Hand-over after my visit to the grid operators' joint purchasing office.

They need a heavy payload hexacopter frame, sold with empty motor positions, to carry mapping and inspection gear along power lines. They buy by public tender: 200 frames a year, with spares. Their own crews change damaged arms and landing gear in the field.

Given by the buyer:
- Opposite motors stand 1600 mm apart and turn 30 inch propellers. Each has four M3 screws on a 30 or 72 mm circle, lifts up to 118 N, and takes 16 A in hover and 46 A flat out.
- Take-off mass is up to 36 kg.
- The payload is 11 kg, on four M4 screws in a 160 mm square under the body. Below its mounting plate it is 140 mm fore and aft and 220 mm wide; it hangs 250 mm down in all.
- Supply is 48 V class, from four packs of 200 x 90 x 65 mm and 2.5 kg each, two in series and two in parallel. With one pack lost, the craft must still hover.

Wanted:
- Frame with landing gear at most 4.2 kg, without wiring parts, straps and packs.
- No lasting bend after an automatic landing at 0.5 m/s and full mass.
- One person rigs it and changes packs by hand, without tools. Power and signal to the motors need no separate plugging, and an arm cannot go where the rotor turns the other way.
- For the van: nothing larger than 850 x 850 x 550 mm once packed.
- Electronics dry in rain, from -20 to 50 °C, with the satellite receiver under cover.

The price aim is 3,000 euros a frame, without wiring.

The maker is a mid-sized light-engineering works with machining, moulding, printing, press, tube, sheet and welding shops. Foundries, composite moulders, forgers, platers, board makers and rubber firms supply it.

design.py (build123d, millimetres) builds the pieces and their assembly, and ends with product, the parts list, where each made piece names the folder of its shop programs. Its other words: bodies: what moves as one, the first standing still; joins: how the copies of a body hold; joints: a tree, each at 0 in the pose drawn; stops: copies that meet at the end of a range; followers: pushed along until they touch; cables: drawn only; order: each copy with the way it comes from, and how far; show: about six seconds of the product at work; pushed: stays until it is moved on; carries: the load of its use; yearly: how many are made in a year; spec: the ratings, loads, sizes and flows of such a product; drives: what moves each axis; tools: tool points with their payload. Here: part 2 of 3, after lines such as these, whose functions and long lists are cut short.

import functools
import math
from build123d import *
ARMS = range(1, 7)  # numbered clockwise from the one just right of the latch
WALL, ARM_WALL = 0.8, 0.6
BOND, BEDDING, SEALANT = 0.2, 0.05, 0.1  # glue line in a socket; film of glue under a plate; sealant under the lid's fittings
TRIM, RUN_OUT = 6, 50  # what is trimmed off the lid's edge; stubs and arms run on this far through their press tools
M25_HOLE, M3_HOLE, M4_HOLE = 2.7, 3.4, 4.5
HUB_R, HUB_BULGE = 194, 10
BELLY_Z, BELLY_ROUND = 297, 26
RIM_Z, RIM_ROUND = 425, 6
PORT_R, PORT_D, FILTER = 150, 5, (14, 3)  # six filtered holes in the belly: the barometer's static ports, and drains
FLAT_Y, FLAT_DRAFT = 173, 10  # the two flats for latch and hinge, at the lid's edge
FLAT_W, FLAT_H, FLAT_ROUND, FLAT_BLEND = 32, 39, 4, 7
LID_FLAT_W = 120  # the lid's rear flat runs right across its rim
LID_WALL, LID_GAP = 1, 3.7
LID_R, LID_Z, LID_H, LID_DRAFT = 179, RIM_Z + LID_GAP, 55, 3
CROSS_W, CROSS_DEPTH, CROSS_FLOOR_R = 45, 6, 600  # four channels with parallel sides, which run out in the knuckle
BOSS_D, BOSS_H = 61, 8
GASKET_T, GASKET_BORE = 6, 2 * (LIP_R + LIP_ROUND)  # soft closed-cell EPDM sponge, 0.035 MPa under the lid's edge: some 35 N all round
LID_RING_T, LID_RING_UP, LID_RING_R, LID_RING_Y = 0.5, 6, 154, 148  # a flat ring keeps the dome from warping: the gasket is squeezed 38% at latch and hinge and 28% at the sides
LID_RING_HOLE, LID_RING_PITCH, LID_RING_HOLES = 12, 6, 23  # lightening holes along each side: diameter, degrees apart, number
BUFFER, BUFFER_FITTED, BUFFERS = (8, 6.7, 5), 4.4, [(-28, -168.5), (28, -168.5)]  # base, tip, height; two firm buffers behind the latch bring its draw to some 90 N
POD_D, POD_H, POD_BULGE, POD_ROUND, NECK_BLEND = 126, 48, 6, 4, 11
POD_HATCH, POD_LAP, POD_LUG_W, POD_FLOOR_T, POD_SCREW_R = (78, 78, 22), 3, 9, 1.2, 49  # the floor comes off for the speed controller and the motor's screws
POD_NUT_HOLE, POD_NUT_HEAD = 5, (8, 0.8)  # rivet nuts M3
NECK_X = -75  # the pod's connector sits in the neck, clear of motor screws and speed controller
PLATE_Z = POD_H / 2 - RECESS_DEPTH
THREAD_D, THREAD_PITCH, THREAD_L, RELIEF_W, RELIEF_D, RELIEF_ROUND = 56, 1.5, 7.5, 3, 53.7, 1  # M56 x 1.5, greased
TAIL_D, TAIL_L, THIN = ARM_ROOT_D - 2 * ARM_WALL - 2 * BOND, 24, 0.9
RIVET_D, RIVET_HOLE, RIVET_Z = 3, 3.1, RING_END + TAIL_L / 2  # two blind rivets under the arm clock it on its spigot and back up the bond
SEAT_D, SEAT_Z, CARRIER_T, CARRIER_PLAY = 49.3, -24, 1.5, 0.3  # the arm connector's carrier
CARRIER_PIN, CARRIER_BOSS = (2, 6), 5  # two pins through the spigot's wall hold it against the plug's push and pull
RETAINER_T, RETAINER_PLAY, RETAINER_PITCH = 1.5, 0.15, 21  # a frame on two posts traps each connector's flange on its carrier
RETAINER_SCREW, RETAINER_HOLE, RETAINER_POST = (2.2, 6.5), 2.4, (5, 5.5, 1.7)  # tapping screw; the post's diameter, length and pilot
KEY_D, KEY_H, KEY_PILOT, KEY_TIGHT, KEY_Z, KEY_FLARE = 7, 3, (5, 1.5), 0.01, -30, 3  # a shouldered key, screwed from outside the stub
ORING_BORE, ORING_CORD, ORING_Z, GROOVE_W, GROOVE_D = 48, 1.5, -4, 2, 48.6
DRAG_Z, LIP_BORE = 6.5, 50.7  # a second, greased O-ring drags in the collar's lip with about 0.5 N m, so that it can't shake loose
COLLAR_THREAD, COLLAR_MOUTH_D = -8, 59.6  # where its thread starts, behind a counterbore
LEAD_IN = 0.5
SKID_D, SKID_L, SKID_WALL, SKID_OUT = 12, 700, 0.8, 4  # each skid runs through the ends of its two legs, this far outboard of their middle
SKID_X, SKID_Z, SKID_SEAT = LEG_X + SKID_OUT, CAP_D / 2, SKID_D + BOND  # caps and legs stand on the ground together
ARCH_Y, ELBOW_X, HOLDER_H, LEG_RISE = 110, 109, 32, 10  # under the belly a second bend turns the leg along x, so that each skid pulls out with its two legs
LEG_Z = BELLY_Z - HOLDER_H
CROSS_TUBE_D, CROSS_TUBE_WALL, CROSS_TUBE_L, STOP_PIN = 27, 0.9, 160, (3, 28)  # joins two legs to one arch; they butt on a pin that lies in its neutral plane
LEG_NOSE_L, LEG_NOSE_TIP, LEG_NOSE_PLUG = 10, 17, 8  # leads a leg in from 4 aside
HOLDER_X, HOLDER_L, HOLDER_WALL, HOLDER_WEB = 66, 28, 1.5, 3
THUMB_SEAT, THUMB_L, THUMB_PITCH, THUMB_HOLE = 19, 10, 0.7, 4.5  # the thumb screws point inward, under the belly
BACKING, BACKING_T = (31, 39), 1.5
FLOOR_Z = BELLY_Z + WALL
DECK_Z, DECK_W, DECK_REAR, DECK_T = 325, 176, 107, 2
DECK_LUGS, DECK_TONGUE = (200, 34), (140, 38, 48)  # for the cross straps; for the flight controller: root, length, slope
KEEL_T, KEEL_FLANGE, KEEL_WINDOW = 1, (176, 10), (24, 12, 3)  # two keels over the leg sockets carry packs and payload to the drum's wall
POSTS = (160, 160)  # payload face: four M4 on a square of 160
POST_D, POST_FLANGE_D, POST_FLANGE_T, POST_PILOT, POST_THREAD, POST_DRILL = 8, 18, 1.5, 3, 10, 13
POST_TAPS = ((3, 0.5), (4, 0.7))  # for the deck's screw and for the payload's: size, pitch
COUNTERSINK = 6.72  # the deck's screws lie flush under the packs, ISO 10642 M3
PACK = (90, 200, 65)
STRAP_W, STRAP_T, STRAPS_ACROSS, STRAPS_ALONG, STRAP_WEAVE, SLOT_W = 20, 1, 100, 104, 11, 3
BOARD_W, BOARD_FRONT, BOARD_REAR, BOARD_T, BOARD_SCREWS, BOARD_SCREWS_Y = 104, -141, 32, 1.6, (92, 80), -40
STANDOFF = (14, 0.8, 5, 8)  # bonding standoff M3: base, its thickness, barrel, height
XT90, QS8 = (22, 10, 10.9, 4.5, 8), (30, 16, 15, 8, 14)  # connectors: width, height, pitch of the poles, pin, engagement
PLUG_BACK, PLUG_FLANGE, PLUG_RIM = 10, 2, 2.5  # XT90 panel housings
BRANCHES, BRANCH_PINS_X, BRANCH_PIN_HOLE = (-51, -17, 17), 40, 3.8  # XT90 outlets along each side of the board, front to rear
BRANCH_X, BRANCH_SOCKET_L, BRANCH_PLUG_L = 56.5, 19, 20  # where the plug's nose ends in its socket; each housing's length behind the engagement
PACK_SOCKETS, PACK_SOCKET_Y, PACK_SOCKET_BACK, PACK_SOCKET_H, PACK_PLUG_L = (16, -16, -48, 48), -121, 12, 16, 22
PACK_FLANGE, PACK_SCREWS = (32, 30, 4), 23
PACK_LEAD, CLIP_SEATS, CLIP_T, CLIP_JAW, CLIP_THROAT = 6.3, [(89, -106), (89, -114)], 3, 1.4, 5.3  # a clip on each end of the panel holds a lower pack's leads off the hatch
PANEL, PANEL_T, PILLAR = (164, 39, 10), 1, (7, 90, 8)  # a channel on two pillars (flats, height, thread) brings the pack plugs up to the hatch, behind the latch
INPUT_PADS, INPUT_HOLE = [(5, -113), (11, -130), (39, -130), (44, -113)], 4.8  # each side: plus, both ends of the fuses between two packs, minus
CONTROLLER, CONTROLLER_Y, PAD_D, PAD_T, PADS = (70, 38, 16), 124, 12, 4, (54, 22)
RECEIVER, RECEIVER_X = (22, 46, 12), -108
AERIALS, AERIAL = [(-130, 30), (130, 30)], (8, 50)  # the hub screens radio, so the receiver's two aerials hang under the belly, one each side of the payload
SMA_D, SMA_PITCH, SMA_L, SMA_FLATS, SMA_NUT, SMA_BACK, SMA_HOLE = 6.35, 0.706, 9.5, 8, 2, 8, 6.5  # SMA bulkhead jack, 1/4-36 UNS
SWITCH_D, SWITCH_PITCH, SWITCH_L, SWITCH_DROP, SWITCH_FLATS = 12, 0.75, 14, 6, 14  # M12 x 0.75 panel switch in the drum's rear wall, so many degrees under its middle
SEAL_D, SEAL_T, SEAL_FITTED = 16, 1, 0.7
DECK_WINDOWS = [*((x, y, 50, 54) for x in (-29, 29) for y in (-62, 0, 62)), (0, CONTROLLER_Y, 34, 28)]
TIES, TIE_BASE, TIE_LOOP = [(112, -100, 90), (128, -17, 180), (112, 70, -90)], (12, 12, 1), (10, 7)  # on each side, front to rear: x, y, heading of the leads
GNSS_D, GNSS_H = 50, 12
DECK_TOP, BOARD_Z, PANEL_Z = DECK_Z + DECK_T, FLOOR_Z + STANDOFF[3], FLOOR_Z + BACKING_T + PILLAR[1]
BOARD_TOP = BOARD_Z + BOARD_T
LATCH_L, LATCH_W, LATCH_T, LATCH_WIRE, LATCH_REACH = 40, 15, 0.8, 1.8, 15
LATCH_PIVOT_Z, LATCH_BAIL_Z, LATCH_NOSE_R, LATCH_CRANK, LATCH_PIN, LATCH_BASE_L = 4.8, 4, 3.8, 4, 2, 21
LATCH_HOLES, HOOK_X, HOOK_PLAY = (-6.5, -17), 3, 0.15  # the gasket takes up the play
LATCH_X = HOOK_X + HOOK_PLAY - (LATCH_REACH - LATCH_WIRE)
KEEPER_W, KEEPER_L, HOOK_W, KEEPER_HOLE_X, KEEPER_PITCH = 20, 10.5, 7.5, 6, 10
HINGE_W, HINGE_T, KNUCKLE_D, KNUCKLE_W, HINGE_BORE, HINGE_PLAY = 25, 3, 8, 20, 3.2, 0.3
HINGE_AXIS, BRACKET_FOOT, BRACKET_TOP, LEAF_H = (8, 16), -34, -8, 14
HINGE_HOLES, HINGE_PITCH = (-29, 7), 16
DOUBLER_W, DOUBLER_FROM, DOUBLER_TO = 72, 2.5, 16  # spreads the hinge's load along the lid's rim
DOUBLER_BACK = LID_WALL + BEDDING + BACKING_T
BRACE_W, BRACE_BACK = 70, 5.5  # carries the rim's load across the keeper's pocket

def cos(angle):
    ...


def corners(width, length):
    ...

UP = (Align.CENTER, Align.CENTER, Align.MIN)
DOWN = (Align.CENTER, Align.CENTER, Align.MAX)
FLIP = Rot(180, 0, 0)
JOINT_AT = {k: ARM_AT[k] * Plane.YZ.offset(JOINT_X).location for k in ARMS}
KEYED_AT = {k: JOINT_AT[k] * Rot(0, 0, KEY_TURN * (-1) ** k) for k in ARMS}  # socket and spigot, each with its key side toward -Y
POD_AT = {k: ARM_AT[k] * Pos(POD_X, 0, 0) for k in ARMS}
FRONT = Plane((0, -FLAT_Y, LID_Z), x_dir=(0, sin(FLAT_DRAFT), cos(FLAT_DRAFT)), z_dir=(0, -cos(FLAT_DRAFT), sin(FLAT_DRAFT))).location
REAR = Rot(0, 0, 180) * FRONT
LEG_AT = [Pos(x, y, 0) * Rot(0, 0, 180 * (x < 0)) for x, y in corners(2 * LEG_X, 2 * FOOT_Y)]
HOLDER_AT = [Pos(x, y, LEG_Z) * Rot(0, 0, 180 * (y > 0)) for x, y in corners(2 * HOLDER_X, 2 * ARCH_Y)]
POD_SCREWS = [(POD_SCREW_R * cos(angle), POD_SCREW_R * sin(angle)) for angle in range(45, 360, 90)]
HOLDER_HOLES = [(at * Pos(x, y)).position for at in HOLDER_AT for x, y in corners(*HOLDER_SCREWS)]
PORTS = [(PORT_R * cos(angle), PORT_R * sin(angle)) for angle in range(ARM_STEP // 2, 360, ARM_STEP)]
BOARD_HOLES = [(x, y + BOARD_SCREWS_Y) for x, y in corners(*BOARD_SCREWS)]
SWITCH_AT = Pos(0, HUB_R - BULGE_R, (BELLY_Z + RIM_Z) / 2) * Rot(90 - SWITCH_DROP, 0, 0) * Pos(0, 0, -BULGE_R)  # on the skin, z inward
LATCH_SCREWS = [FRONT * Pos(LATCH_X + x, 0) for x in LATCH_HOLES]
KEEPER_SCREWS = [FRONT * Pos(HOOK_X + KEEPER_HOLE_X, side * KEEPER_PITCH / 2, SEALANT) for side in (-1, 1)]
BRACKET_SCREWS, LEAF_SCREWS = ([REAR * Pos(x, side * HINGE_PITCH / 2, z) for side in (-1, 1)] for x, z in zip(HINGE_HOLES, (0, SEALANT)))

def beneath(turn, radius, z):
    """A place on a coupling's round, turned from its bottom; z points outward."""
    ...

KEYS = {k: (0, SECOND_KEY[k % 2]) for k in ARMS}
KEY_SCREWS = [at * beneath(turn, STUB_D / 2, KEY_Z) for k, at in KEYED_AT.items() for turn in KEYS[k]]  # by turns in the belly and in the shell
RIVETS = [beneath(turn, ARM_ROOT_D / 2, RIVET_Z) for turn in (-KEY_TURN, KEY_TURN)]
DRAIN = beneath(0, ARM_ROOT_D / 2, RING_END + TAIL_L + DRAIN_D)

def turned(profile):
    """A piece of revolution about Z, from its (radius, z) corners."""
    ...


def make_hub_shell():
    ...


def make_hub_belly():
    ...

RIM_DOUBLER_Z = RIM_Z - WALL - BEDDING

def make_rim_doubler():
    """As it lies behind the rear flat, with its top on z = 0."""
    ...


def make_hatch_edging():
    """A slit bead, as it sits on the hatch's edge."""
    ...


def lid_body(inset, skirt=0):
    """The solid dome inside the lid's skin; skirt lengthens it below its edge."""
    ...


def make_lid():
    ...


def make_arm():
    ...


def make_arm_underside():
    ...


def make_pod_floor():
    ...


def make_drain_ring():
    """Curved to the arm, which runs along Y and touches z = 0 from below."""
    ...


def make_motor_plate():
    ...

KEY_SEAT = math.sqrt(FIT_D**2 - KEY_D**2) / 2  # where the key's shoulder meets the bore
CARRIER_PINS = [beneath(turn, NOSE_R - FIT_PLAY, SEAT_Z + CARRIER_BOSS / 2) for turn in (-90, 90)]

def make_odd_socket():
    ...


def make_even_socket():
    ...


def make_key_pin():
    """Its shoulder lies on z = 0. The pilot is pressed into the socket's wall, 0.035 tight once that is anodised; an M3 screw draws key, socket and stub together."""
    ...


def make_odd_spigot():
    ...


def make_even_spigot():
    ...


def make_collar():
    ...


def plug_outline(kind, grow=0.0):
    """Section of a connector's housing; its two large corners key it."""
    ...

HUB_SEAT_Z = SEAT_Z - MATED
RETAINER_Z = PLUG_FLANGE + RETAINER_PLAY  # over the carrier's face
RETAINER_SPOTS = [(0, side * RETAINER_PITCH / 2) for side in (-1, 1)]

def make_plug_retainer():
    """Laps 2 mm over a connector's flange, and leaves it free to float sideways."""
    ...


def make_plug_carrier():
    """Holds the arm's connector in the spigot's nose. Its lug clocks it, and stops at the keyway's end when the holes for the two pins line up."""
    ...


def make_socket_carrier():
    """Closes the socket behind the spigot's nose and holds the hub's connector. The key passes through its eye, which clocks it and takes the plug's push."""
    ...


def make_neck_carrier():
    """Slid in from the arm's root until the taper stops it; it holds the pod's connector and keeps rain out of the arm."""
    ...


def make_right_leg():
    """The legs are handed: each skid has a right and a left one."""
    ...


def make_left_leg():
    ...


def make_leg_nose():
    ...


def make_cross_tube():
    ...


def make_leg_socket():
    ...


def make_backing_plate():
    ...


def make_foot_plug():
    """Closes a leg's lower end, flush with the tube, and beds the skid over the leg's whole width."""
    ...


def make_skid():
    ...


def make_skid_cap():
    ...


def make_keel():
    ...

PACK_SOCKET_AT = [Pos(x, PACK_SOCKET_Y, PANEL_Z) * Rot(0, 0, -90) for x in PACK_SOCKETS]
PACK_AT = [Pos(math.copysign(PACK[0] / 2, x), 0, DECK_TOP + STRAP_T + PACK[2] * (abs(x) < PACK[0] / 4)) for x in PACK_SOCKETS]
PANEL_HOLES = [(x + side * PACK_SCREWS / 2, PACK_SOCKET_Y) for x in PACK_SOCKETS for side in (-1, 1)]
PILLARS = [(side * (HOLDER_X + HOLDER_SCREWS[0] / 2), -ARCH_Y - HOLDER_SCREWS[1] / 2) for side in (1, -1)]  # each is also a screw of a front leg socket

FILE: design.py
def panel_openings():
    opening = plug_outline(QS8, 0.2)
    with BuildSketch() as openings:
        with Locations(*[Pos(0, 0, -PANEL_Z) * at for at in PACK_SOCKET_AT]):
            add(opening)
        for spots, size in ((PANEL_HOLES, M3_HOLE), (PILLARS, M4_HOLE)):
            with Locations(*spots):
                Circle(size / 2)
    return openings.sketch


def make_socket_panel():
    """The underside of its top lies on z = 0."""
    (length, wide, high), openings = PANEL, panel_openings()
    with BuildPart() as panel:
        with BuildSketch(Plane.YZ):
            with Locations((PACK_SOCKET_Y, PANEL_T - high)):
                RectangleRounded(wide, 2 * high, 2 * PANEL_T)
                RectangleRounded(wide - 2 * PANEL_T, 2 * (high - PANEL_T), PANEL_T, mode=Mode.SUBTRACT)
                Rectangle(wide, high, align=(Align.CENTER, Align.MAX), mode=Mode.SUBTRACT)
        extrude(amount=length / 2, both=True)
        extrude(openings, amount=PANEL_T, mode=Mode.SUBTRACT)
    return panel.part


def make_lead_clip():
    """As it lies on the panel's right end, round the head of the pillar's screw; the left one is turned over. The leads are pressed in from outboard."""
    (x, near), (_, far), head = *CLIP_SEATS, BUTTON_HEADS[4][0] / 2 + BOND
    with BuildPart() as clip:
        with BuildSketch():
            with Locations((x + PACK_LEAD / 2, (near + far) / 2)):
                RectangleRounded(x + PACK_LEAD / 2 - PILLARS[0][0] + head + CLIP_JAW, near - far + PACK_LEAD + 2 * CLIP_JAW, CLIP_JAW / 2, align=(Align.MAX, Align.CENTER))
            with Locations(PILLARS[0]):
                Circle(head + CLIP_JAW)
                Circle(head, mode=Mode.SUBTRACT)
            with Locations(*CLIP_SEATS):
                Circle(PACK_LEAD / 2, mode=Mode.SUBTRACT)
                Rectangle(PACK_LEAD, CLIP_THROAT, align=(Align.MIN, Align.CENTER), mode=Mode.SUBTRACT)
        extrude(amount=CLIP_T / 2, both=True)
    return clip.part


CROSS_SLOTS = [spot for span in (2 * PACK[0] + SLOT_W, 2 * (PACK[0] - STRAP_WEAVE) + SLOT_W) for spot in corners(span, STRAPS_ACROSS)]
LONG_SLOTS = corners(STRAPS_ALONG, PACK[1] + SLOT_W)[:2]  # in front, the long straps go round the deck's edge


def make_deck():
    with BuildPart() as deck:
        with BuildSketch() as outline:
            with Locations((0, -PACK[1] / 2)):
                Rectangle(DECK_W, PACK[1] / 2 + DECK_REAR, align=(Align.CENTER, Align.MIN))
            with Locations((0, DECK_REAR)):
                Trapezoid(*DECK_TONGUE, align=(Align.CENTER, Align.MIN))
            with GridLocations(0, STRAPS_ACROSS, 1, 2):
                Rectangle(*DECK_LUGS)
            with Locations((RECEIVER_X + RECEIVER[0] / 2, 0)):  # shelf for the receiver
                Rectangle(2 * RECEIVER[0], RECEIVER[1])
            fillet(outline.vertices(), 4)
            for x, y, width, length in DECK_WINDOWS:
                with Locations((x, y)):
                    RectangleRounded(width, length, 8, mode=Mode.SUBTRACT)
            for spots, turn in ((CROSS_SLOTS, 90), (LONG_SLOTS, 0)):
                with Locations(*spots):
                    SlotCenterToCenter(STRAP_W, SLOT_W, rotation=turn, mode=Mode.SUBTRACT)
        extrude(amount=DECK_T)
        with Locations(*[(x, y, DECK_T) for x, y in corners(*POSTS)]):
            CounterSinkHole(M3_HOLE / 2, COUNTERSINK / 2, counter_sink_angle=90)
    return deck.part


POST_FOOT, POST_TOP = -WALL - POST_PILOT, DECK_Z - FLOOR_Z
POST_LOWER = [(POST_D / 2 - LEAD_IN, POST_FOOT), (POST_D / 2, POST_FOOT + LEAD_IN), (POST_D / 2, 0), (POST_FLANGE_D / 2, 0)]
POST_UPPER = [(POST_FLANGE_D / 2, POST_FLANGE_T), (POST_D / 2 + 1, POST_FLANGE_T), (POST_D / 2, POST_FLANGE_T + 1), (POST_D / 2, POST_TOP - 0.3), (POST_D / 2 - 0.3, POST_TOP)]


def make_payload_post():
    """Tapped blind from both ends, so that no water passes it."""
    def tapped(face, inward, size, pitch):
        core = (size - pitch) / 2
        return [(r, face + inward * z) for r, z in ((size / 2, 0), (size / 2, POST_THREAD), (core, POST_THREAD), (core, POST_DRILL - core * math.tan(math.radians(20))), (0, POST_DRILL))]

    return turned(POST_LOWER + POST_UPPER + tapped(POST_TOP, -1, *POST_TAPS[0]) + tapped(POST_FOOT, 1, *POST_TAPS[1])[::-1])


def board_outline():
    with BuildSketch() as outline:
        with Locations((0, BOARD_FRONT)):
            RectangleRounded(BOARD_W, BOARD_REAR - BOARD_FRONT, 7, align=(Align.CENTER, Align.MIN))
    return outline.sketch


def make_power_board():
    outline = board_outline()
    with BuildPart() as board:
        with BuildSketch():
            add(outline)
            with Locations(*BOARD_HOLES):
                Circle(1.6, mode=Mode.SUBTRACT)
            with Locations(*[(side * x, y) for side in (-1, 1) for x, y in INPUT_PADS]):
                Circle(INPUT_HOLE / 2, mode=Mode.SUBTRACT)
            with Locations(*[(0, y) for y in BRANCHES]):
                with GridLocations(2 * BRANCH_PINS_X, XT90[2], 2, 2):
                    Circle(BRANCH_PIN_HOLE / 2, mode=Mode.SUBTRACT)
        extrude(amount=BOARD_T)
    return board.part


def make_damper():
    with BuildPart() as damper:
        Cylinder(PAD_D / 2, PAD_T, align=UP)
    return damper.part


# ---------------------------------------------------------------- lid fittings

def make_gasket():
    with BuildPart() as gasket:
        with BuildSketch():
            Circle(LID_R + 1)
            for side in (-1, 1):  # notches at the flats, just outside the lid's edge
                with Locations((0, side * (FLAT_Y + 6))):
                    Trapezoid(FLAT_W + 16, 10, 51, rotation=90 + 90 * side, mode=Mode.SUBTRACT)
            Circle(GASKET_BORE / 2, mode=Mode.SUBTRACT)
            with Locations(*[(x, y + GASKET_T) for x, y in BUFFERS]):
                SlotCenterToCenter(2 * GASKET_T, BUFFER[0] + BOND, rotation=90, mode=Mode.SUBTRACT)
        extrude(amount=GASKET_T)
    return gasket.part


LUG_W = HINGE_W / 3


def make_hinge_bracket():
    x, z = HINGE_AXIS
    with BuildPart() as bracket:
        with BuildSketch(Plane.XZ):
            Polygon((BRACKET_FOOT, 0), (BRACKET_TOP, 0), (BRACKET_TOP, HINGE_T), (x + 2, z - 3.4), (x, z), (x - KNUCKLE_D, z), (BRACKET_FOOT + 10, HINGE_T), (BRACKET_FOOT, HINGE_T), align=None)
            with Locations(HINGE_AXIS):
                Circle(KNUCKLE_D / 2)
        extrude(amount=HINGE_W / 2, both=True)
        with Locations((x, 0, z)):  # gap for the leaf's lug
            Box(KNUCKLE_D + 2 * HINGE_PLAY, LUG_W + 2 * HINGE_PLAY, 2 * z, mode=Mode.SUBTRACT)
            Cylinder(HINGE_BORE / 2, HINGE_W, rotation=(90, 0, 0), mode=Mode.SUBTRACT)
        with Locations(*[(x, side * (KNUCKLE_W + HINGE_W) / 2, z) for side in (-1, 1)]):  # room for the bolt's head and nut
            Box(2 * KNUCKLE_D, HINGE_W, 2 * z, mode=Mode.SUBTRACT)
        with Locations(*[(HINGE_HOLES[0], side * HINGE_PITCH / 2, HINGE_T) for side in (-1, 1)]):
            Hole(M25_HOLE / 2)
    return bracket.part


def make_hinge_leaf():
    x, z = HINGE_AXIS[0], HINGE_AXIS[1] - SEALANT
    with BuildPart() as leaf:
        with BuildSketch():
            with Locations((LEAF_H / 2 + 0.5, 0)):
                RectangleRounded(LEAF_H, HINGE_W, 2)
        extrude(amount=HINGE_T)
        with BuildSketch(Plane.XZ):
            with Locations((x, z / 2)):
                Rectangle(KNUCKLE_D, z)
            with Locations((x, z)):
                Circle(KNUCKLE_D / 2)
        extrude(amount=LUG_W / 2, both=True)
        with Locations((x, 0, z)):
            Cylinder(HINGE_BORE / 2, HINGE_W, rotation=(90, 0, 0), mode=Mode.SUBTRACT)
        with Locations(*[(HINGE_HOLES[1], side * HINGE_PITCH / 2, HINGE_T) for side in (-1, 1)]):
            Hole(M25_HOLE / 2)
    return leaf.part


def make_hinge_doubler():
    with BuildPart() as doubler:
        with BuildSketch():
            with Locations(((DOUBLER_FROM + DOUBLER_TO) / 2, 0)):
                RectangleRounded(DOUBLER_TO - DOUBLER_FROM, DOUBLER_W, 3)
            with Locations(*[(HINGE_HOLES[1], side * HINGE_PITCH / 2) for side in (-1, 1)]):
                Circle(M25_HOLE / 2, mode=Mode.SUBTRACT)
        extrude(amount=BACKING_T)
    return doubler.part


def make_keeper_brace():
    room = Pos(0, 0, -BEDDING) * FRONT.inverse() * lid_body(LID_WALL, TRIM)
    with BuildPart() as brace:
        with BuildSketch(Plane.XY.offset(-BRACE_BACK)):
            with Locations(((DOUBLER_FROM + DOUBLER_TO) / 2, 0)):
                RectangleRounded(DOUBLER_TO - DOUBLER_FROM, BRACE_W, 3)
            with Locations(*[(HOOK_X + KEEPER_HOLE_X, side * KEEPER_PITCH / 2) for side in (-1, 1)]):
                Circle(M25_HOLE / 2, mode=Mode.SUBTRACT)
        extrude(amount=KEEPER_W)
        with Locations(*[FRONT.inverse() * Pos(x, y, RIM_Z + BUFFER_FITTED) for x, y in BUFFERS]):  # feet that close on the buffers
            Cylinder(BUFFER[1] / 2, LID_RING_UP - 2 * LID_RING_T, align=UP)
        add(room, mode=Mode.INTERSECT)
    return brace.part


def make_lid_ring():
    """Bonded into the lid with a fillet on both sides, and to brace and doubler, round which it is notched. It goes in last, from below."""
    top = LID_RING_UP + LID_RING_T

    def behind_flat(depth):
        return FLAT_Y - top * math.tan(math.radians(FLAT_DRAFT)) - (depth + BEDDING) / cos(FLAT_DRAFT)

    nut = LOCK_NUTS[2.5][0] + 3
    notches = [(-1, BRACE_W + 2 * BOND, BRACE_BACK), (-1, KEEPER_PITCH + nut, BRACE_BACK + 4.5), (1, DOUBLER_W + 2 * BOND, DOUBLER_BACK), (1, HINGE_PITCH + nut, DOUBLER_BACK + 5)]
    with BuildSketch() as opening:
        Circle(LID_RING_R)
        Rectangle(2 * LID_R, 2 * LID_RING_Y, mode=Mode.INTERSECT)
        fillet(opening.vertices(), LID_RING_R / 2)
    with BuildPart() as ring:
        with BuildSketch():
            Circle(LID_R - LID_WALL - BEDDING - top * math.tan(math.radians(LID_DRAFT)))
            for side, width, depth in [*notches, (1, LID_FLAT_W, LID_WALL)]:
                with Locations((0, side * (behind_flat(depth) + LID_R / 2))):
                    Rectangle(width, LID_R, mode=Mode.SUBTRACT)
            with Locations(*BUFFERS):
                Circle(BUFFER[0] / 2, mode=Mode.SUBTRACT)
            add(opening.sketch, mode=Mode.SUBTRACT)
            for middle in (0, 180):
                with PolarLocations((LID_R - LID_WALL + LID_RING_R) / 2, LID_RING_HOLES, middle - LID_RING_PITCH * (LID_RING_HOLES - 1) / 2, LID_RING_PITCH * LID_RING_HOLES):
                    Circle(LID_RING_HOLE / 2, mode=Mode.SUBTRACT)
        extrude(amount=LID_RING_T)
    return ring.part


LEVER_W = LATCH_W - 2 * LATCH_WIRE - 2


def make_latch_base():
    wide, ear = LEVER_W - 2 * LATCH_T - 0.3, LATCH_NOSE_R - LATCH_T - 0.3
    with BuildPart() as base:
        with Locations(((ear - LATCH_BASE_L) / 2, 0, 0)):
            Box(LATCH_BASE_L + ear, wide, LATCH_T, align=UP)
        fillet(base.edges().filter_by(Axis.Z).group_by(Axis.X)[0], wide / 3)
        with BuildSketch(Plane.XZ):  # two ears carry the pivot
            with Locations((0, LATCH_PIVOT_Z)):
                Circle(ear)
            with Locations((0, LATCH_PIVOT_Z / 2)):
                Rectangle(2 * ear, LATCH_PIVOT_Z)
        extrude(amount=wide / 2, both=True)
        with Locations((0, 0, LATCH_T)):
            Box(3 * ear, wide - 2 * LATCH_T, LATCH_L, align=UP, mode=Mode.SUBTRACT)
        with Locations(*[(x, 0, LATCH_T) for x in LATCH_HOLES]):
            Hole(M25_HOLE / 2)
        with Locations(Location((0, 0, LATCH_PIVOT_Z), (90, 0, 0))):  # rivet
            Cylinder(LATCH_PIN / 2, LEVER_W + 1.4)
            with Locations((0, 0, LEVER_W / 2 + 0.4), (0, 0, -LEVER_W / 2 - 0.4)):
                Cylinder(0.8 * LATCH_PIN, 0.6)
    return base.part


def make_latch_lever():
    top, tail = LATCH_PIVOT_Z + LATCH_NOSE_R, LATCH_REACH - LATCH_L
    with BuildPart() as lever:
        with BuildSketch(Plane.XZ):
            for spot, radius in (((0, LATCH_PIVOT_Z), LATCH_NOSE_R), ((-LATCH_CRANK, LATCH_BAIL_Z), LATCH_WIRE / 2 + LATCH_T), ((0.72 * tail, top - LATCH_T), LATCH_T)):
                with Locations(spot):
                    Circle(radius)
            make_hull()
        extrude(amount=LEVER_W / 2, both=True)
        with Locations((0, 0, top - LATCH_T)):
            Box(4 * LATCH_L, LEVER_W - 2 * LATCH_T, LATCH_L, align=DOWN, mode=Mode.SUBTRACT)
        with Locations((LATCH_L / 2, 0, top)):
            Box(LATCH_L, LEVER_W - 2 * LATCH_T, 4 * LATCH_T, mode=Mode.SUBTRACT)
        with BuildSketch(Plane.XZ):  # finger tab
            Polygon((0.7 * tail, top), (0.85 * tail, top), (tail, top + 2 * LATCH_T), (tail, top + LATCH_T), (0.85 * tail, top - LATCH_T), (0.7 * tail, top - LATCH_T), align=None)
        extrude(amount=LEVER_W / 2, both=True)
        fillet(lever.edges().filter_by(Axis.Z).group_by(Axis.X)[0], LEVER_W / 7)
        for spot, pin in (((0, 0, LATCH_PIVOT_Z), LATCH_PIN), ((-LATCH_CRANK, 0, LATCH_BAIL_Z), LATCH_WIRE)):
            with Locations(Location(spot, (90, 0, 0))):
                Cylinder(pin / 2 + 0.05, 2 * LEVER_W, mode=Mode.SUBTRACT)
    return lever.part


def make_latch_bail():
    y, back, front = (LATCH_W - LATCH_WIRE) / 2, -LATCH_CRANK - LATCH_WIRE / 2, LATCH_REACH - LATCH_WIRE / 2
    inner = LEVER_W / 2 - LATCH_T
    with BuildPart() as bail:
        with BuildLine(Plane.XY.offset(LATCH_BAIL_Z)) as path:
            FilletPolyline((back, -y), (front, -y), (front, y), (back, y), radius=1.3 * LATCH_WIRE)
        with BuildSketch(Plane((back, -y, LATCH_BAIL_Z), x_dir=(0, 1, 0), z_dir=(1, 0, 0))):
            Circle(LATCH_WIRE / 2)
        sweep(path=path.line)
        for side in (-1, 1):  # the ends turn in through the lever
            with Locations(Location((-LATCH_CRANK, side * (inner + y) / 2, LATCH_BAIL_Z), (90, 0, 0))):
                Cylinder(LATCH_WIRE / 2, y - inner)
    return bail.part


def make_keeper():
    top = LATCH_BAIL_Z + 0.75 * LATCH_WIRE
    with BuildPart() as keeper:
        with BuildSketch():
            with Locations((KEEPER_L / 2, 0)):
                RectangleRounded(KEEPER_L, KEEPER_W, 5)
            with Locations(*[(KEEPER_HOLE_X, side * KEEPER_PITCH / 2) for side in (-1, 1)]):
                Circle(M25_HOLE / 2, mode=Mode.SUBTRACT)
        extrude(amount=LATCH_T)
        with BuildSketch(Plane.XZ):  # hook
            with BuildLine():
                Polyline((0, 0), (0, top), (-LATCH_T, top), (-LATCH_T, 0), close=True)
            make_face()
            with Locations((LATCH_WIRE, top)):
                Circle(LATCH_WIRE + LATCH_T)
                Circle(LATCH_WIRE, mode=Mode.SUBTRACT)
            with Locations((0, top)):
                Rectangle(LATCH_L, top, align=(Align.MIN, Align.MAX), mode=Mode.SUBTRACT)
            with Locations((LATCH_WIRE / 2, 0)):
                Rectangle(LATCH_L, LATCH_L, align=(Align.MIN, Align.MIN), mode=Mode.SUBTRACT)
        extrude(amount=HOOK_W / 2, both=True)
    return keeper.part


# ---------------------------------------------------------------- bought parts

BUTTON_HEADS = {2.5: (4.7, 1.4, 1.5), 3: (5.7, 1.65, 2), 4: (7.6, 2.2, 2.5)}  # ISO 7380: head, height, key
LOCK_NUTS = {2.5: (5, 2, 2.75), 3: (5.5, 2.4, 4)}  # ISO 10511: flats, body, height


def make_screw(d, length):
    head, high, key = BUTTON_HEADS[d]
    with BuildPart() as screw:
        with BuildSketch(Plane.XZ):
            with BuildLine():
                Polyline((0.2 * head, high), (0, high), (0, -length), (0.38 * d, -length), (d / 2, 0.12 * d - length), (d / 2, 0), (head / 2, 0), (head / 2, 0.15 * high))
                ThreePointArc((head / 2, 0.15 * high), (0.37 * head, 0.7 * high), (0.2 * head, high))
            make_face()
        revolve(axis=Axis.Z)
        with BuildSketch(Plane.XY.offset(high)):
            RegularPolygon(key / 2, 6, major_radius=False)
        extrude(amount=-0.6 * high, mode=Mode.SUBTRACT)
    return screw.part


def make_countersunk_screw(d, length):
    """The top of its head lies on z = 0."""
    blank = turned([(0, 0), (COUNTERSINK / 2, 0), (d / 2, (d - COUNTERSINK) / 2), (d / 2, 0.1 * d - length), (0.4 * d, -length), (0, -length)])
    with BuildPart() as screw:
        add(blank)
        with BuildSketch():
            RegularPolygon(BUTTON_HEADS[d][2] / 2, 6, major_radius=False)
        extrude(amount=-0.44 * d, mode=Mode.SUBTRACT)
    return screw.part


def make_tapping_screw(d, length):
    head, high = 2.1, 1.8
    blank = turned([(0, high), (0.65 * head, high), (head, high / 2), (head, 0), (d / 2, 0), (d / 2, 0.8 * d - length), (0.2, -length), (0, -length)])
    with BuildPart() as screw:
        add(blank)
        with Locations((0, 0, high)):  # cross recess
            for turn in (0, 90):
                Box(d, 0.5, high / 2, rotation=(0, 0, turn), align=DOWN, mode=Mode.SUBTRACT)
    return screw.part


def make_lock_nut(d):
    flats, body, high = LOCK_NUTS[d]
    with BuildPart() as nut:
        with BuildSketch():
            RegularPolygon(flats / 2, 6, major_radius=False)
        extrude(amount=body)
        Cylinder(0.47 * flats, high, align=UP)
        Hole(d / 2)
    return nut.part

def make_thumb_screw():
    shank, collar, head = (4, THUMB_L), (8, 6), (16, 3.5)  # DIN 464 M4 x 10
    with BuildPart() as screw:
        Cylinder(shank[0] / 2, shank[1], align=DOWN)
        chamfer(screw.edges().sort_by(Axis.Z)[0], LEAD_IN)
        Cylinder(collar[0] / 2, collar[1], align=UP)
        with Locations((0, 0, collar[1])):
            Cylinder(head[0] / 2, head[1], align=UP)
            with PolarLocations(head[0] / 2, 24):
                Box(0.7, 0.7, head[1], rotation=(0, 0, 45), align=UP, mode=Mode.SUBTRACT)
    return screw.part


def make_switch_nut():
    with BuildPart() as nut:
        with BuildSketch():
            RegularPolygon(SWITCH_FLATS / 2, 6, major_radius=False)
            Circle(SWITCH_D / 2, mode=Mode.SUBTRACT)
        extrude(amount=3)
    return nut.part


def make_aerial_nut():
    with BuildPart() as nut:
        with BuildSketch():
            RegularPolygon(SMA_FLATS / 2, 6, major_radius=False)
            Circle(SMA_D / 2, mode=Mode.SUBTRACT)
        extrude(amount=-SMA_NUT)
    return nut.part


def make_aerial_jack():
    """Its hexagon bears on z = 0, inside the belly; its coax leaves by the ferrule on top."""
    with BuildPart() as jack:
        with BuildSketch():
            RegularPolygon(SMA_FLATS / 2, 6, major_radius=False)
        extrude(amount=SMA_NUT)
        Cylinder(SMA_D / 4, SMA_BACK, align=UP)
        Cylinder(SMA_D / 2, SMA_L, align=DOWN)
        chamfer(jack.edges().sort_by(Axis.Z)[0], LEAD_IN)
    return jack.part


AERIAL_GRIP = 4  # the length of its thread


def make_aerial():
    """It screws up onto the jack's end, which lies on z = 0."""
    size, length = AERIAL
    blank = turned([(0, 0), (SMA_D / 2, 0), (SMA_D / 2, AERIAL_GRIP), (size / 2, AERIAL_GRIP), (size / 2, -size), (size / 3, -2 * size), (size / 3, AERIAL_GRIP - length), (0, AERIAL_GRIP - length)])
    with BuildPart() as aerial:
        add(blank)
        fillet(aerial.edges().sort_by(Axis.Z)[0], size / 4)
    return aerial.part


def make_buffer():
    """Stuck on by its face at z = 0."""
    with BuildPart() as buffer:
        Cone(BUFFER[1] / 2, BUFFER[0] / 2, BUFFER[2], align=DOWN)
    return buffer.part


def make_standoff():
    """An M3 barrel on a flat base that is glued down."""
    base_d, base_t, barrel_d, height = STANDOFF
    return turned([(1.5, 0), (base_d / 2, 0), (base_d / 2, base_t), (barrel_d / 2, base_t), (barrel_d / 2, height), (1.5, height)])


def make_rivet_nut():
    """As set: its neck has folded into a bead behind the pod's wall."""
    (head, head_t), body, length, bead = POD_NUT_HEAD, POD_NUT_HOLE / 2, 7, 3.4
    return turned([(1.85, head_t), (head / 2, head_t), (head / 2, 0), (body, 0), (body, -ARM_WALL), (bead, -ARM_WALL), (bead, -ARM_WALL - 1), (body, -ARM_WALL - 1.3),
                   (body, -length), (1.5, -length), (1.5, 3.7 - length), (1.85, 3.7 - length)])


def make_blind_rivet():
    """As set; its head bears on z = 0."""
    r, back = RIVET_D / 2, -ARM_WALL - BOND - THIN
    return turned([(0, 0.4), (1, 0.4), (1, 1.3), (2, 1.1), (3.15, 0.45), (3.15, 0), (r, 0), (r, back), (2.15, back - 0.4), (2.15, back - 1.5), (r, back - RIVET_D), (0, back - RIVET_D - 1)])


def make_pillar():
    flats, high, screw = PILLAR
    with BuildPart() as pillar:
        with BuildSketch():
            RegularPolygon(flats / 2, 6, major_radius=False)
        extrude(amount=high)
        Cylinder(2, screw, align=DOWN)
        with Locations((0, 0, high)):
            Hole(2, 1.5 * screw)
    return pillar.part


def make_filter():
    with BuildPart() as pad:
        Cylinder(FILTER[0] / 2, FILTER[1], align=UP)
    return pad.part


def make_pin(d, length):
    with BuildPart() as pin:
        Cylinder(d / 2, length, align=UP)
        chamfer(pin.edges().filter_by(GeomType.CIRCLE), d / 10)
    return pin.part


def make_o_ring():
    with BuildPart() as ring:
        Torus((ORING_BORE + ORING_CORD) / 2, ORING_CORD / 2)
    return ring.part


def make_cable_tie():
    """On its adhesive base, drawn round an arm's leads, which run along X."""
    wide, thick, (across, high) = 2.5, 1, TIE_LOOP
    with BuildPart() as tie:
        Box(*TIE_BASE, align=UP)
        with BuildSketch(Plane.YZ):
            with Locations((0, TIE_BASE[2] + high / 2)):
                RectangleRounded(across + 2 * thick, high + 2 * thick, 3)
                RectangleRounded(across, high, 2, mode=Mode.SUBTRACT)
        extrude(amount=wide / 2, both=True)
        with Locations((0, 0, TIE_BASE[2] + high)):
            Box(4.7, 5, 3.6, align=UP)
    return tie.part


def make_housing(kind, male, back, mouth):
    """One half of a keyed two-pole connector, which mates toward +z: the male shrouds two pins, the female's chamfered nose hides two sleeves."""
    poles, pin, engaged = kind[2:]
    body, nose, shroud = plug_outline(kind), plug_outline(kind, -1.2), plug_outline(kind, -1.1)
    with BuildPart() as housing:
        extrude(body, amount=-back)
        extrude(body if male else nose, amount=mouth)
        if not male:
            chamfer(housing.edges().group_by(Axis.Z)[-1], 0.35)
        with BuildSketch(Plane.XY.offset(mouth)):
            if male:
                add(shroud)
            with GridLocations(poles, 0, 2, 1):
                Circle(pin / 2, mode=Mode.SUBTRACT if male else Mode.ADD)
        extrude(amount=-engaged, mode=Mode.SUBTRACT)
        if male:  # lead-ins on the shroud and the pins
            rim = housing.faces().filter_by(Plane.XY).group_by(Axis.Z)[-1]
            chamfer([e for face in rim for wire in (face.inner_wires() or [face.outer_wire()]) for e in wire.edges()], 0.7)
    return housing.part


def make_connector(male):
    """An XT90 panel connector; its flange lies on z = 0."""
    housing, flange = make_housing(XT90, male, PLUG_BACK, PLUG_FLANGE + PLUG_BACK), plug_outline(XT90, PLUG_RIM)
    with BuildPart() as connector:
        add(housing)
        extrude(flange, amount=PLUG_FLANGE)
    return connector.part


def make_pack_socket():
    """The frame has the pins, and the live pack the sleeves. The flange is screwed under the panel."""
    housing = make_housing(QS8, True, PACK_SOCKET_BACK, PACK_SOCKET_H)
    with BuildPart() as socket:
        add(housing)
        Box(*PACK_FLANGE, align=DOWN)
        with GridLocations(0, PACK_SCREWS, 1, 2):
            Hole(1.5)
    return socket.part


def make_case(size, radius):
    """A bought unit in a plain rounded case, standing on z = 0."""
    with BuildPart() as case:
        Box(*size, align=UP)
        fillet(case.edges().filter_by(Axis.Z), radius)
        chamfer(case.edges().group_by(Axis.Z)[-1], 1)
    return case.part


def make_arming_switch():
    with BuildPart() as switch:
        Cylinder(SWITCH_D / 2, SWITCH_L, align=UP)
        Cylinder(SEAL_D / 2, 1.5, align=DOWN)  # bezel
        Cylinder(SWITCH_D / 3, 3, align=DOWN)  # button
        chamfer(switch.edges().sort_by(Axis.Z)[0], LEAD_IN)
    return switch.part


def make_switch_seal():
    return turned([(SWITCH_D / 2, 0), (SEAL_D / 2, 0), (SEAL_D / 2, SEAL_T), (SWITCH_D / 2, SEAL_T)])


def make_pack():
    with BuildPart() as pack:
        Box(*PACK, align=UP)
        fillet(pack.edges(), 3)
    return pack.part


def make_strap(*path):
    """A strap drawn tight on the outside of a closed path in the XZ plane, of which the right half is given."""
    with BuildPart() as strap:
        with BuildSketch(Plane.XZ):
            inside = Polygon(*path, *[(-x, z) for x, z in path[::-1]], align=None, mode=Mode.PRIVATE)
            add(offset(inside, STRAP_T, mode=Mode.PRIVATE))
            add(inside, mode=Mode.SUBTRACT)
        extrude(amount=STRAP_W / 2, both=True)
    return strap.part


def make_cross_strap():
    """Round the packs, and woven through the deck on each side so that it passes over the keels."""
    side, weave, top = PACK[0], PACK[0] - STRAP_WEAVE + SLOT_W, DECK_TOP + STRAP_T + 2 * PACK[2]
    return make_strap((weave, DECK_TOP + STRAP_T), (weave, DECK_Z), (side, DECK_Z), (side, top))


def make_long_strap():
    return make_strap((PACK[1] / 2, DECK_Z), (PACK[1] / 2, DECK_TOP + 2 * (STRAP_T + PACK[2])))


def make_satellite_receiver():
    with BuildPart() as receiver:
        Cylinder(GNSS_D / 2, GNSS_H, align=DOWN)
        fillet(receiver.edges().filter_by(GeomType.CIRCLE), 2)
    return receiver.part


# ---------------------------------------------------------------- assembly

GNSS_Z = LID_Z + LID_H - CROSS_DEPTH + BOSS_H - LID_WALL
LATCH_AT, HINGE_AT = FRONT * Pos(LATCH_X, 0), REAR * Pos(HINGE_AXIS[0], 0, HINGE_AXIS[1]) * Rot(90, 0, 0)
ARCH_AT = [Rot(0, 0, turn) * Pos(0, -ARCH_Y, LEG_Z) for turn in (180, 0)]
THUMB_AT = [at * Pos(0, THUMB_SEAT, 0) * Rot(-90, 0, 0) for at in HOLDER_AT]
LEG_NOSE_AT = [Pos(math.copysign(STOP_PIN[0] / 2 + LEG_NOSE_L, x), y, LEG_Z) * Rot(0, -math.copysign(90, x), 0) for x, y in corners(2, 2 * ARCH_Y)]
SOCKET_SCREWS = [(p.X, p.Y) for p in HOLDER_HOLES if all(math.dist((p.X, p.Y), pillar) > 1 for pillar in PILLARS)]
NECK_AT = {k: POD_AT[k] * Plane.YZ.offset(NECK_X).location for k in ARMS}
POD_FLOOR_Z = -POD_H / 2 - POD_NUT_HEAD[1] - POD_FLOOR_T
BRANCH_OF = {1: (1, 0), 2: (-1, 0), 3: (-1, 1), 4: (-1, 2), 5: (1, 2), 6: (1, 1)}  # each arm's side of the board, and its outlet there
BRANCH_AT = {k: Pos(side * BRANCH_X, BRANCHES[n], BOARD_TOP + XT90[1] / 2) * Rot(0, 0, 90 - 90 * side) * Plane.YZ.location for k, (side, n) in BRANCH_OF.items()}
TIE_AT = {k: Pos(side * TIES[n][0], TIES[n][1], FLOOR_Z) * Rot(0, 0, 90 + side * (TIES[n][2] - 90)) for k, (side, n) in BRANCH_OF.items()}
RETAINER_AT = [seat * Pos(0, 0, RETAINER_Z) for k in ARMS for seat in (KEYED_AT[k] * Pos(0, 0, HUB_SEAT_Z), KEYED_AT[k] * Pos(0, 0, SEAT_Z) * FLIP, NECK_AT[k])]  # hub, arm, pod
CAP_AT = [Pos(x, y, SKID_Z) * Rot(-math.copysign(90, y), 0, 0) for x, y in corners(2 * SKID_X, SKID_L)]

if __name__ == "__main__":
    arm, underside, plate, floor, pod_nut, rivet = make_arm(), make_arm_underside(), make_motor_plate(), make_pod_floor(), make_rivet_nut(), make_blind_rivet()
    odd_socket, even_socket, odd_spigot, even_spigot = make_odd_socket(), make_even_socket(), make_odd_spigot(), make_even_spigot()
    collar, key, o_ring, drain_ring = make_collar(), make_key_pin(), make_o_ring(), make_drain_ring()
    carrier, socket_carrier, neck_carrier, female, male = make_plug_carrier(), make_socket_carrier(), make_neck_carrier(), make_connector(False), make_connector(True)
    right_leg, left_leg, leg_nose, cross_tube, stop_pin = make_right_leg(), make_left_leg(), make_leg_nose(), make_cross_tube(), make_pin(*STOP_PIN)
    holder, backing, thumb, foot, skid, cap = make_leg_socket(), make_backing_plate(), make_thumb_screw(), make_foot_plug(), make_skid(), make_skid_cap()
    keel, post, damper, standoff, tie, pad, pillar = make_keel(), make_payload_post(), make_damper(), make_standoff(), make_cable_tie(), make_filter(), make_pillar()
    branch_socket, branch_plug = make_housing(XT90, True, BRANCH_SOCKET_L, XT90[-1]), make_housing(XT90, False, BRANCH_PLUG_L, XT90[-1])
    pack_socket, pack_plug, pack, across, along = make_pack_socket(), make_housing(QS8, False, PACK_PLUG_L, QS8[-1]), make_pack(), make_cross_strap(), make_long_strap()
    m25x6, m25x8, m25x10, m3x6, m3x10, m3x25, m4x8 = (make_screw(*size) for size in ((2.5, 6), (2.5, 8), (2.5, 10), (3, 6), (3, 10), (3, 25), (4, 8)))
    m25_nut, m3_nut, deck_screw = make_lock_nut(2.5), make_lock_nut(3), make_countersunk_screw(3, 10)
    retainer, retainer_screw, carrier_pin = make_plug_retainer(), make_tapping_screw(*RETAINER_SCREW), make_pin(*CARRIER_PIN)
    rim_doubler, buffer, clip, jack, jack_nut, stub_aerial = make_rim_doubler(), make_buffer(), make_lead_clip(), make_aerial_jack(), make_aerial_nut(), make_aerial()
    assembly = Compound(children=[
        make_hub_shell(),  # Hub shell-1
        make_hub_belly(),  # Hub belly-1
        *[Rot(0, 0, turn) * Pos(0, 0, RIM_DOUBLER_Z) * rim_doubler for turn in (180, 0)],  # Rim doubler
        make_hatch_edging(),  # Hatch edging-1
        make_lid(),  # Lid-1
        Pos(0, 0, LID_Z + LID_RING_UP) * make_lid_ring(),  # Lid ring-1
        *[Pos(x, y, RIM_Z) * FLIP * buffer for x, y in BUFFERS],  # Lid buffer
        Pos(0, 0, RIM_Z) * make_gasket(),  # Gasket-1
        *[at * arm for at in POD_AT.values()],  # Arm
        *[at * underside for at in POD_AT.values()],  # Arm underside
        *[at * Pos(0, 0, PLATE_Z) * plate for at in POD_AT.values()],  # Motor plate
        *[at * neck_carrier for at in NECK_AT.values()],  # Neck carrier
        *[at * female for at in NECK_AT.values()],  # Pod connector
        *[at * Pos(0, 0, POD_FLOOR_Z) * floor for at in POD_AT.values()],  # Pod floor
        *[at * Pos(x, y, -POD_H / 2) * FLIP * pod_nut for at in POD_AT.values() for x, y in POD_SCREWS],  # Pod nut
        *[at * Pos(x, y, POD_FLOOR_Z) * FLIP * m3x10 for at in POD_AT.values() for x, y in POD_SCREWS],  # Pod screw
        *[at * DRAIN * drain_ring for at in JOINT_AT.values()],  # Drain ring
        *[KEYED_AT[k] * odd_socket for k in ARMS[0::2]],  # Odd socket
        *[KEYED_AT[k] * even_socket for k in ARMS[1::2]],  # Even socket
        *[KEYED_AT[k] * odd_spigot for k in ARMS[0::2]],  # Odd spigot
        *[KEYED_AT[k] * even_spigot for k in ARMS[1::2]],  # Even spigot
        *[at * place * rivet for at in JOINT_AT.values() for place in RIVETS],  # Arm rivet
        *[at * collar for at in JOINT_AT.values()],  # Collar
        *[at * beneath(turn, KEY_SEAT, KEY_Z) * key for k, at in KEYED_AT.items() for turn in KEYS[k]],  # Key pin
        *[at * m3x6 for at in KEY_SCREWS],  # Key screw
        *[at * Pos(0, 0, ORING_Z) * o_ring for at in JOINT_AT.values()],  # O-ring
        *[at * Pos(0, 0, DRAG_Z) * o_ring for at in JOINT_AT.values()],  # Drag ring
        *[at * socket_carrier for at in KEYED_AT.values()],  # Socket carrier
        *[at * Pos(0, 0, SEAT_Z) * carrier for at in KEYED_AT.values()],  # Plug carrier
        *[at * Pos(0, 0, HUB_SEAT_Z) * female for at in KEYED_AT.values()],  # Hub connector
        *[at * Pos(0, 0, SEAT_Z) * FLIP * male for at in KEYED_AT.values()],  # Arm connector
        *[at * pin * FLIP * carrier_pin for at in KEYED_AT.values() for pin in CARRIER_PINS],  # Carrier pin
        *[at * retainer for at in RETAINER_AT],  # Plug retainer
        *[at * Pos(x, y, RETAINER_T) * retainer_screw for at in RETAINER_AT for x, y in RETAINER_SPOTS],  # Retainer screw
        *[at * right_leg for at in LEG_AT[0::2]],  # Right leg
        *[at * left_leg for at in LEG_AT[1::2]],  # Left leg
        *[at * leg_nose for at in LEG_NOSE_AT],  # Leg nose
        *[at * cross_tube for at in ARCH_AT],  # Cross tube
        *[at * Pos(0, STOP_PIN[1] / 2, 0) * Rot(90, 0, 0) * stop_pin for at in ARCH_AT],  # Stop pin
        *[at * holder for at in HOLDER_AT],  # Leg socket
        *[at * Pos(0, 0, HOLDER_H + WALL) * backing for at in HOLDER_AT],  # Backing plate
        *[Pos(x, y, FLOOR_Z + BACKING_T) * m4x8 for x, y in SOCKET_SCREWS],  # Socket screw
        *[at * thumb for at in THUMB_AT],  # Thumb screw
        *[at * foot for at in LEG_AT],  # Foot plug
        *[Pos(x, 0, SKID_Z) * skid for x in (SKID_X, -SKID_X)],  # Skid
        *[at * cap for at in CAP_AT],  # Skid cap
        *[Rot(0, 0, turn) * Pos(HOLDER_X - KEEL_T / 2, 0, FLOOR_Z) * Plane.YZ.location * keel for turn in (0, 180)],  # Keel
        *[at * tie for at in TIE_AT.values()],  # Cable tie
        *[Pos(x, y, FLOOR_Z) * pad for x, y in PORTS],  # Port filter
        *[Pos(x, y, FLOOR_Z) * post for x, y in corners(*POSTS)],  # Payload post
        *[Pos(x, y, FLOOR_Z) * standoff for x, y in BOARD_HOLES],  # Standoff
        Pos(0, 0, BOARD_Z) * make_power_board(),  # Power board-1
        *[Pos(x, y, BOARD_TOP) * m3x6 for x, y in BOARD_HOLES],  # Board screw
        *[at * branch_socket for at in BRANCH_AT.values()],  # Branch socket
        *[at * Pos(0, 0, XT90[-1]) * FLIP * branch_plug for at in BRANCH_AT.values()],  # Branch plug
        Pos(0, 0, DECK_Z) * make_deck(),  # Deck-1
        *[Pos(x, y, DECK_TOP) * deck_screw for x, y in corners(*POSTS)],  # Deck screw
        *[Pos(x, y, FLOOR_Z + BACKING_T) * pillar for x, y in PILLARS],  # Pillar
        Pos(0, 0, PANEL_Z) * make_socket_panel(),  # Socket panel-1
        *[Pos(x, y, PANEL_Z + PANEL_T) * m4x8 for x, y in PILLARS],  # Pillar screw
        *[Pos(0, 0, PANEL_Z + PANEL_T + CLIP_T / 2) * Rot(0, turn, 0) * clip for turn in (0, 180)],  # Lead clip
        *[at * pack_socket for at in PACK_SOCKET_AT],  # Pack socket
        *[Pos(x, y, PANEL_Z + PANEL_T) * m3x6 for x, y in PANEL_HOLES],  # Panel screw
        *[at * Pos(0, 0, PACK_SOCKET_H) * FLIP * pack_plug for at in PACK_SOCKET_AT],  # Pack plug
        *[at * pack for at in PACK_AT],  # Battery pack
        *[Pos(0, side * STRAPS_ACROSS / 2, 0) * across for side in (-1, 1)],  # Cross strap
        *[Pos(side * STRAPS_ALONG / 2, 0, 0) * Rot(0, 0, 90) * along for side in (-1, 1)],  # Long strap
        *[Pos(x, CONTROLLER_Y + y, DECK_TOP) * damper for x, y in corners(*PADS)],  # Damper
        Pos(0, CONTROLLER_Y, DECK_TOP + PAD_T) * make_case(CONTROLLER, 4),  # Flight controller-1
        Pos(RECEIVER_X, 0, DECK_TOP) * make_case(RECEIVER, 2),  # Radio receiver-1
        *[Pos(x, y, FLOOR_Z) * jack for x, y in AERIALS],  # Aerial jack
        *[Pos(x, y, BELLY_Z) * jack_nut for x, y in AERIALS],  # Aerial nut
        *[Pos(x, y, FLOOR_Z - SMA_L) * stub_aerial for x, y in AERIALS],  # Aerial
        SWITCH_AT * Pos(0, 0, -SEAL_FITTED) * make_arming_switch(),  # Arming switch-1
        SWITCH_AT * Pos(0, 0, -SEAL_FITTED) * make_switch_seal(),  # Switch seal-1
        SWITCH_AT * Pos(0, 0, WALL + SWITCH_FLATS**2 / (6 * HUB_R)) * make_switch_nut(),  # Switch nut-1
        Pos(0, 0, GNSS_Z) * make_satellite_receiver(),  # Satellite receiver-1
        LATCH_AT * make_latch_base(),  # Latch base-1
        LATCH_AT * make_latch_lever(),  # Latch lever-1
        LATCH_AT * make_latch_bail(),  # Latch bail-1
        FRONT * Pos(HOOK_X, 0, SEALANT) * make_keeper(),  # Keeper-1
        FRONT * make_keeper_brace(),  # Keeper brace-1
        *[at * Pos(0, 0, LATCH_T) * m25x6 for at in LATCH_SCREWS],  # Latch screw
        *[at * Pos(0, 0, LATCH_T) * m25x10 for at in KEEPER_SCREWS],  # Keeper screw
        REAR * make_hinge_bracket(),  # Hinge bracket-1
        REAR * Pos(0, 0, SEALANT) * make_hinge_leaf(),  # Hinge leaf-1
        REAR * Pos(0, 0, -DOUBLER_BACK) * make_hinge_doubler(),  # Hinge doubler-1
        HINGE_AT * Pos(0, 0, KNUCKLE_W / 2) * m3x25,  # Hinge bolt-1
        HINGE_AT * FLIP * Pos(0, 0, KNUCKLE_W / 2) * m3_nut,  # Hinge nut-1
        *[at * Pos(0, 0, HINGE_T) * m25x8 for at in BRACKET_SCREWS],  # Bracket screw
        *[at * Pos(0, 0, HINGE_T) * m25x10 for at in LEAF_SCREWS],  # Leaf screw
        *[at * FLIP * Pos(0, 0, WALL) * m25_nut for at in LATCH_SCREWS + BRACKET_SCREWS],  # Hub nut
        *[at * FLIP * Pos(0, 0, grip + SEALANT) * m25_nut for grip, screws in ((BRACE_BACK, KEEPER_SCREWS), (DOUBLER_BACK, LEAF_SCREWS)) for at in screws],  # Lid nut
    ])


# ---------------------------------------------------------------- product

def spot(place, x=0.0, y=0.0, z=0.0):
    return [round(v, 3) for v in (place * Pos(x, y, z)).position]


def way(place, x=0.0, y=0.0, z=0.0):
    return [round(v, 6) for v in ((place * Pos(x, y, z)).position - place.position)]


def copies(name, *numbers):
    return [f"{name}-{n}" for n in numbers]


def made(name, material, finish, **more):
    return {name: {"folder": name.lower().replace(" ", "_"), "material": material, "finish": finish, **more}}


def unit(name, material, finish, grams, **more):
    return {"bought": name, "material": material, "finish": finish, "grams": grams, **more}


def thread(male, d, pitch, start, end):
    return {"male": male, "d": d, "pitch": pitch, "from": list(start), "to": list(end)}


def put(names, direction=(0, 0, 1), travel=150):
    return {"put": [names] if isinstance(names, str) else names, "from": list(direction), "travel": travel}


def lead(d, finish, body, place, *points):
    """A cable through points (x, y, z) of a place, each followed by its direction."""
    return {"d": d, "finish": finish, "through": [[body, spot(place, *p), way(place, *Vector(v).normalized())] for p, v in zip(points[::2], points[1::2])]}


def uncoupled(turn, pull):
    return {name: value for k in ARMS for name, value in ((f"collar {k}", turn), (f"arm {k}", pull))}


FOUR, WORLD, DOWNWARD = range(1, 5), Location(), (0, 0, -1)
SHELL, PAINT, ANODISED, LAMINATE = "#3b4246 plastic", "#3b4246 paint", "#262b30 anodised", "#383c44 plastic"
RED, BLACK, GREY = "red rubber", "black rubber", "grey rubber"
ALUMINIUM, SHEET, TUBE, PHENOLIC = "aluminium 6061-T6", "aluminium 5052-H32", "aluminium 7075-T6", "phenolic laminate"
LATCH = "toggle latch 40 x 15, wire bail, stainless steel, 200 N"
XT90_RATING, QS8_RATING = "45 A continuous, 90 A peak", "150 A continuous, 300 A peak"
ARM_PLUG = f"XT90 (2+2), 60 V, {XT90_RATING}, with two signal contacts"

pieces = {
    **made("Hub shell", SHEET, PAINT), **made("Hub belly", SHEET, PAINT), **made("Keel", SHEET, PAINT), **made("Backing plate", SHEET, PAINT),
    **made("Arm", SHEET, PAINT), **made("Arm underside", SHEET, PAINT), **made("Drain ring", SHEET, PAINT), **made("Lid", "PC", SHELL), **made("Gasket", "foam", "black rubber"),
    **made("Motor plate", PHENOLIC, LAMINATE), **made("Deck", PHENOLIC, LAMINATE), **made("Pod floor", PHENOLIC, LAMINATE),
    **made("Socket panel", SHEET, "aluminium"), **made("Hinge doubler", SHEET, "aluminium"), **made("Rim doubler", SHEET, "aluminium"), **made("Lid ring", SHEET, "aluminium"),
    **made("Plug retainer", "PA6", "grey plastic"), **made("Lead clip", "PA12", "grey plastic"), **made("Foot plug", "PA12", SHELL),
    **made("Plug carrier", "PA12", "grey plastic"), **made("Socket carrier", "PA12", "grey plastic"), **made("Neck carrier", "PA12", "grey plastic"), **made("Leg nose", "PA12", "grey plastic"),
    **made("Key pin", "stainless steel 303", "stainless steel"),
    **made("Odd socket", ALUMINIUM, ANODISED, threads=[thread(True, THREAD_D, THREAD_PITCH, (0, 0, 0), (0, 0, -THREAD_L))]),
    **made("Even socket", ALUMINIUM, ANODISED, threads=[thread(True, THREAD_D, THREAD_PITCH, (0, 0, 0), (0, 0, -THREAD_L))]),
    **made("Collar", ALUMINIUM, ANODISED, threads=[thread(False, THREAD_D, THREAD_PITCH, (0, 0, COLLAR_THREAD), (0, 0, 0))]),
    **made("Odd spigot", ALUMINIUM, ANODISED), **made("Even spigot", ALUMINIUM, ANODISED), **made("Right leg", ALUMINIUM, PAINT), **made("Left leg", ALUMINIUM, PAINT), **made("Skid", TUBE, PAINT),
    **made("Leg socket", ALUMINIUM, ANODISED), **made("Cross tube", TUBE, ANODISED), **made("Payload post", ALUMINIUM, "aluminium"),
    **made("Hinge bracket", "PA12", "grey plastic"), **made("Hinge leaf", "PA12", "grey plastic"), **made("Keeper brace", "PA12", "grey plastic"),
    **made("Damper", "foam", "grey rubber"), **made("Power board", "FR4", "green plastic"),
    "Latch base": unit(LATCH, "stainless steel 304", "stainless steel", 1.8),
    "Latch lever": unit(LATCH, "stainless steel 304", "stainless steel", 2.5),
    "Latch bail": unit(LATCH, "stainless steel 304", "stainless steel", 1.1),
    "Keeper": unit("catch plate for toggle latch 40, 20 wide, stainless steel, 250 N", "stainless steel 304", "stainless steel", 1.4),
    "Skid cap": unit("round end cap for 12 mm tube, 18 x 28, EPDM", "rubber EPDM", "#343a3a rubber", 4.5),
    "Thumb screw": unit("knurled thumb screw M4 x 10, with collar, head 16 x 9.5, aluminium, nylon locking patch", "aluminium 7075-T6", ANODISED, 3,
                        threads=[thread(True, 4, THUMB_PITCH, (0, 0, 0), (0, 0, -THUMB_L))]),
    "Standoff": unit("bonding standoff M3 x 8, base 14, stainless steel", "stainless steel 304", "stainless steel", 1.6, threads=[thread(False, 3, 0.5, (0, 0, 0), (0, 0, STANDOFF[3]))]),
    "Pod nut": unit("rivet nut M3, flat head, knurled, aluminium, for sheet 0.5 to 2", SHEET, "aluminium", 0.3, set=True, threads=[thread(False, 3, 0.5, (0, 0, -7), (0, 0, -3.3))]),
    "Arm rivet": unit("blind rivet 3 x 6, dome head, black aluminium, grip 1.5 to 3.5, 400 N", SHEET, ANODISED, 0.3, set=True),
    "Pillar": unit("hexagon spacer M4 x 90, male and female, 7 across flats, aluminium", ALUMINIUM, "aluminium", 10,
                   threads=[thread(True, 4, 0.7, (0, 0, 0), (0, 0, -PILLAR[2])), thread(False, 4, 0.7, (0, 0, PILLAR[1]), (0, 0, PILLAR[1] - 1.5 * PILLAR[2]))]),
    "Port filter": unit("open-cell filter foam pad 14 x 3, with an adhesive rim", "foam", "black rubber", 0.1),
    "Cable tie": unit("cable tie 2.5 x 100 on an adhesive base 12 x 12, nylon, 80 N", "PA6", "white plastic", 0.5, flexible=True),
    "Hub connector": unit(f"panel socket {ARM_PLUG}", "PA6", "yellow plastic", 7),
    "Arm connector": unit(f"panel plug {ARM_PLUG}", "PA6", "yellow plastic", 7),
    "Pod connector": unit(f"panel socket {ARM_PLUG}", "PA6", "yellow plastic", 7),
    "Branch socket": unit(f"board connector XT90PW-M, shrouded, {XT90_RATING}", "PA6", "yellow plastic", 7),
    "Branch plug": unit(f"cable connector XT90H-F with its boot, {XT90_RATING}", "PA6", "yellow plastic", 7),
    "Pack socket": unit(f"panel connector of the QS8 kind, two shrouded 8 mm pins, {QS8_RATING}", "PA6", "yellow plastic", 19,
                        threads=[thread(False, 3, 0.5, (0, y, 0), (0, y, -PACK_FLANGE[2])) for y in (-PACK_SCREWS / 2, PACK_SCREWS / 2)]),
    "Pack plug": unit(f"anti-spark battery connector of the QS8 kind, two covered 8 mm sleeves, {QS8_RATING}", "PA6", "yellow plastic", 18),

    "Battery pack": unit("lithium polymer battery pack 6S 22.2 V 22 Ah 25C, with protection and thermistor", "lithium polymer", "#27406e plastic", 2500, prop=True),
    "Cross strap": unit("hook-and-loop battery strap 20 x 750", "fabric", "red fabric", 9, flexible=True),
    "Long strap": unit("hook-and-loop battery strap 20 x 800", "fabric", "red fabric", 10, flexible=True),
    "Flight controller": unit("flight controller 5 V 2.5 W with gyroscopes, accelerometers and barometer, 8 motor outputs", "ABS", "orange plastic", 45),
    "Radio receiver": unit("radio control and telemetry receiver 2.4 GHz, 5 V 1 W, with two aerial ports", "ABS", "black plastic", 16),
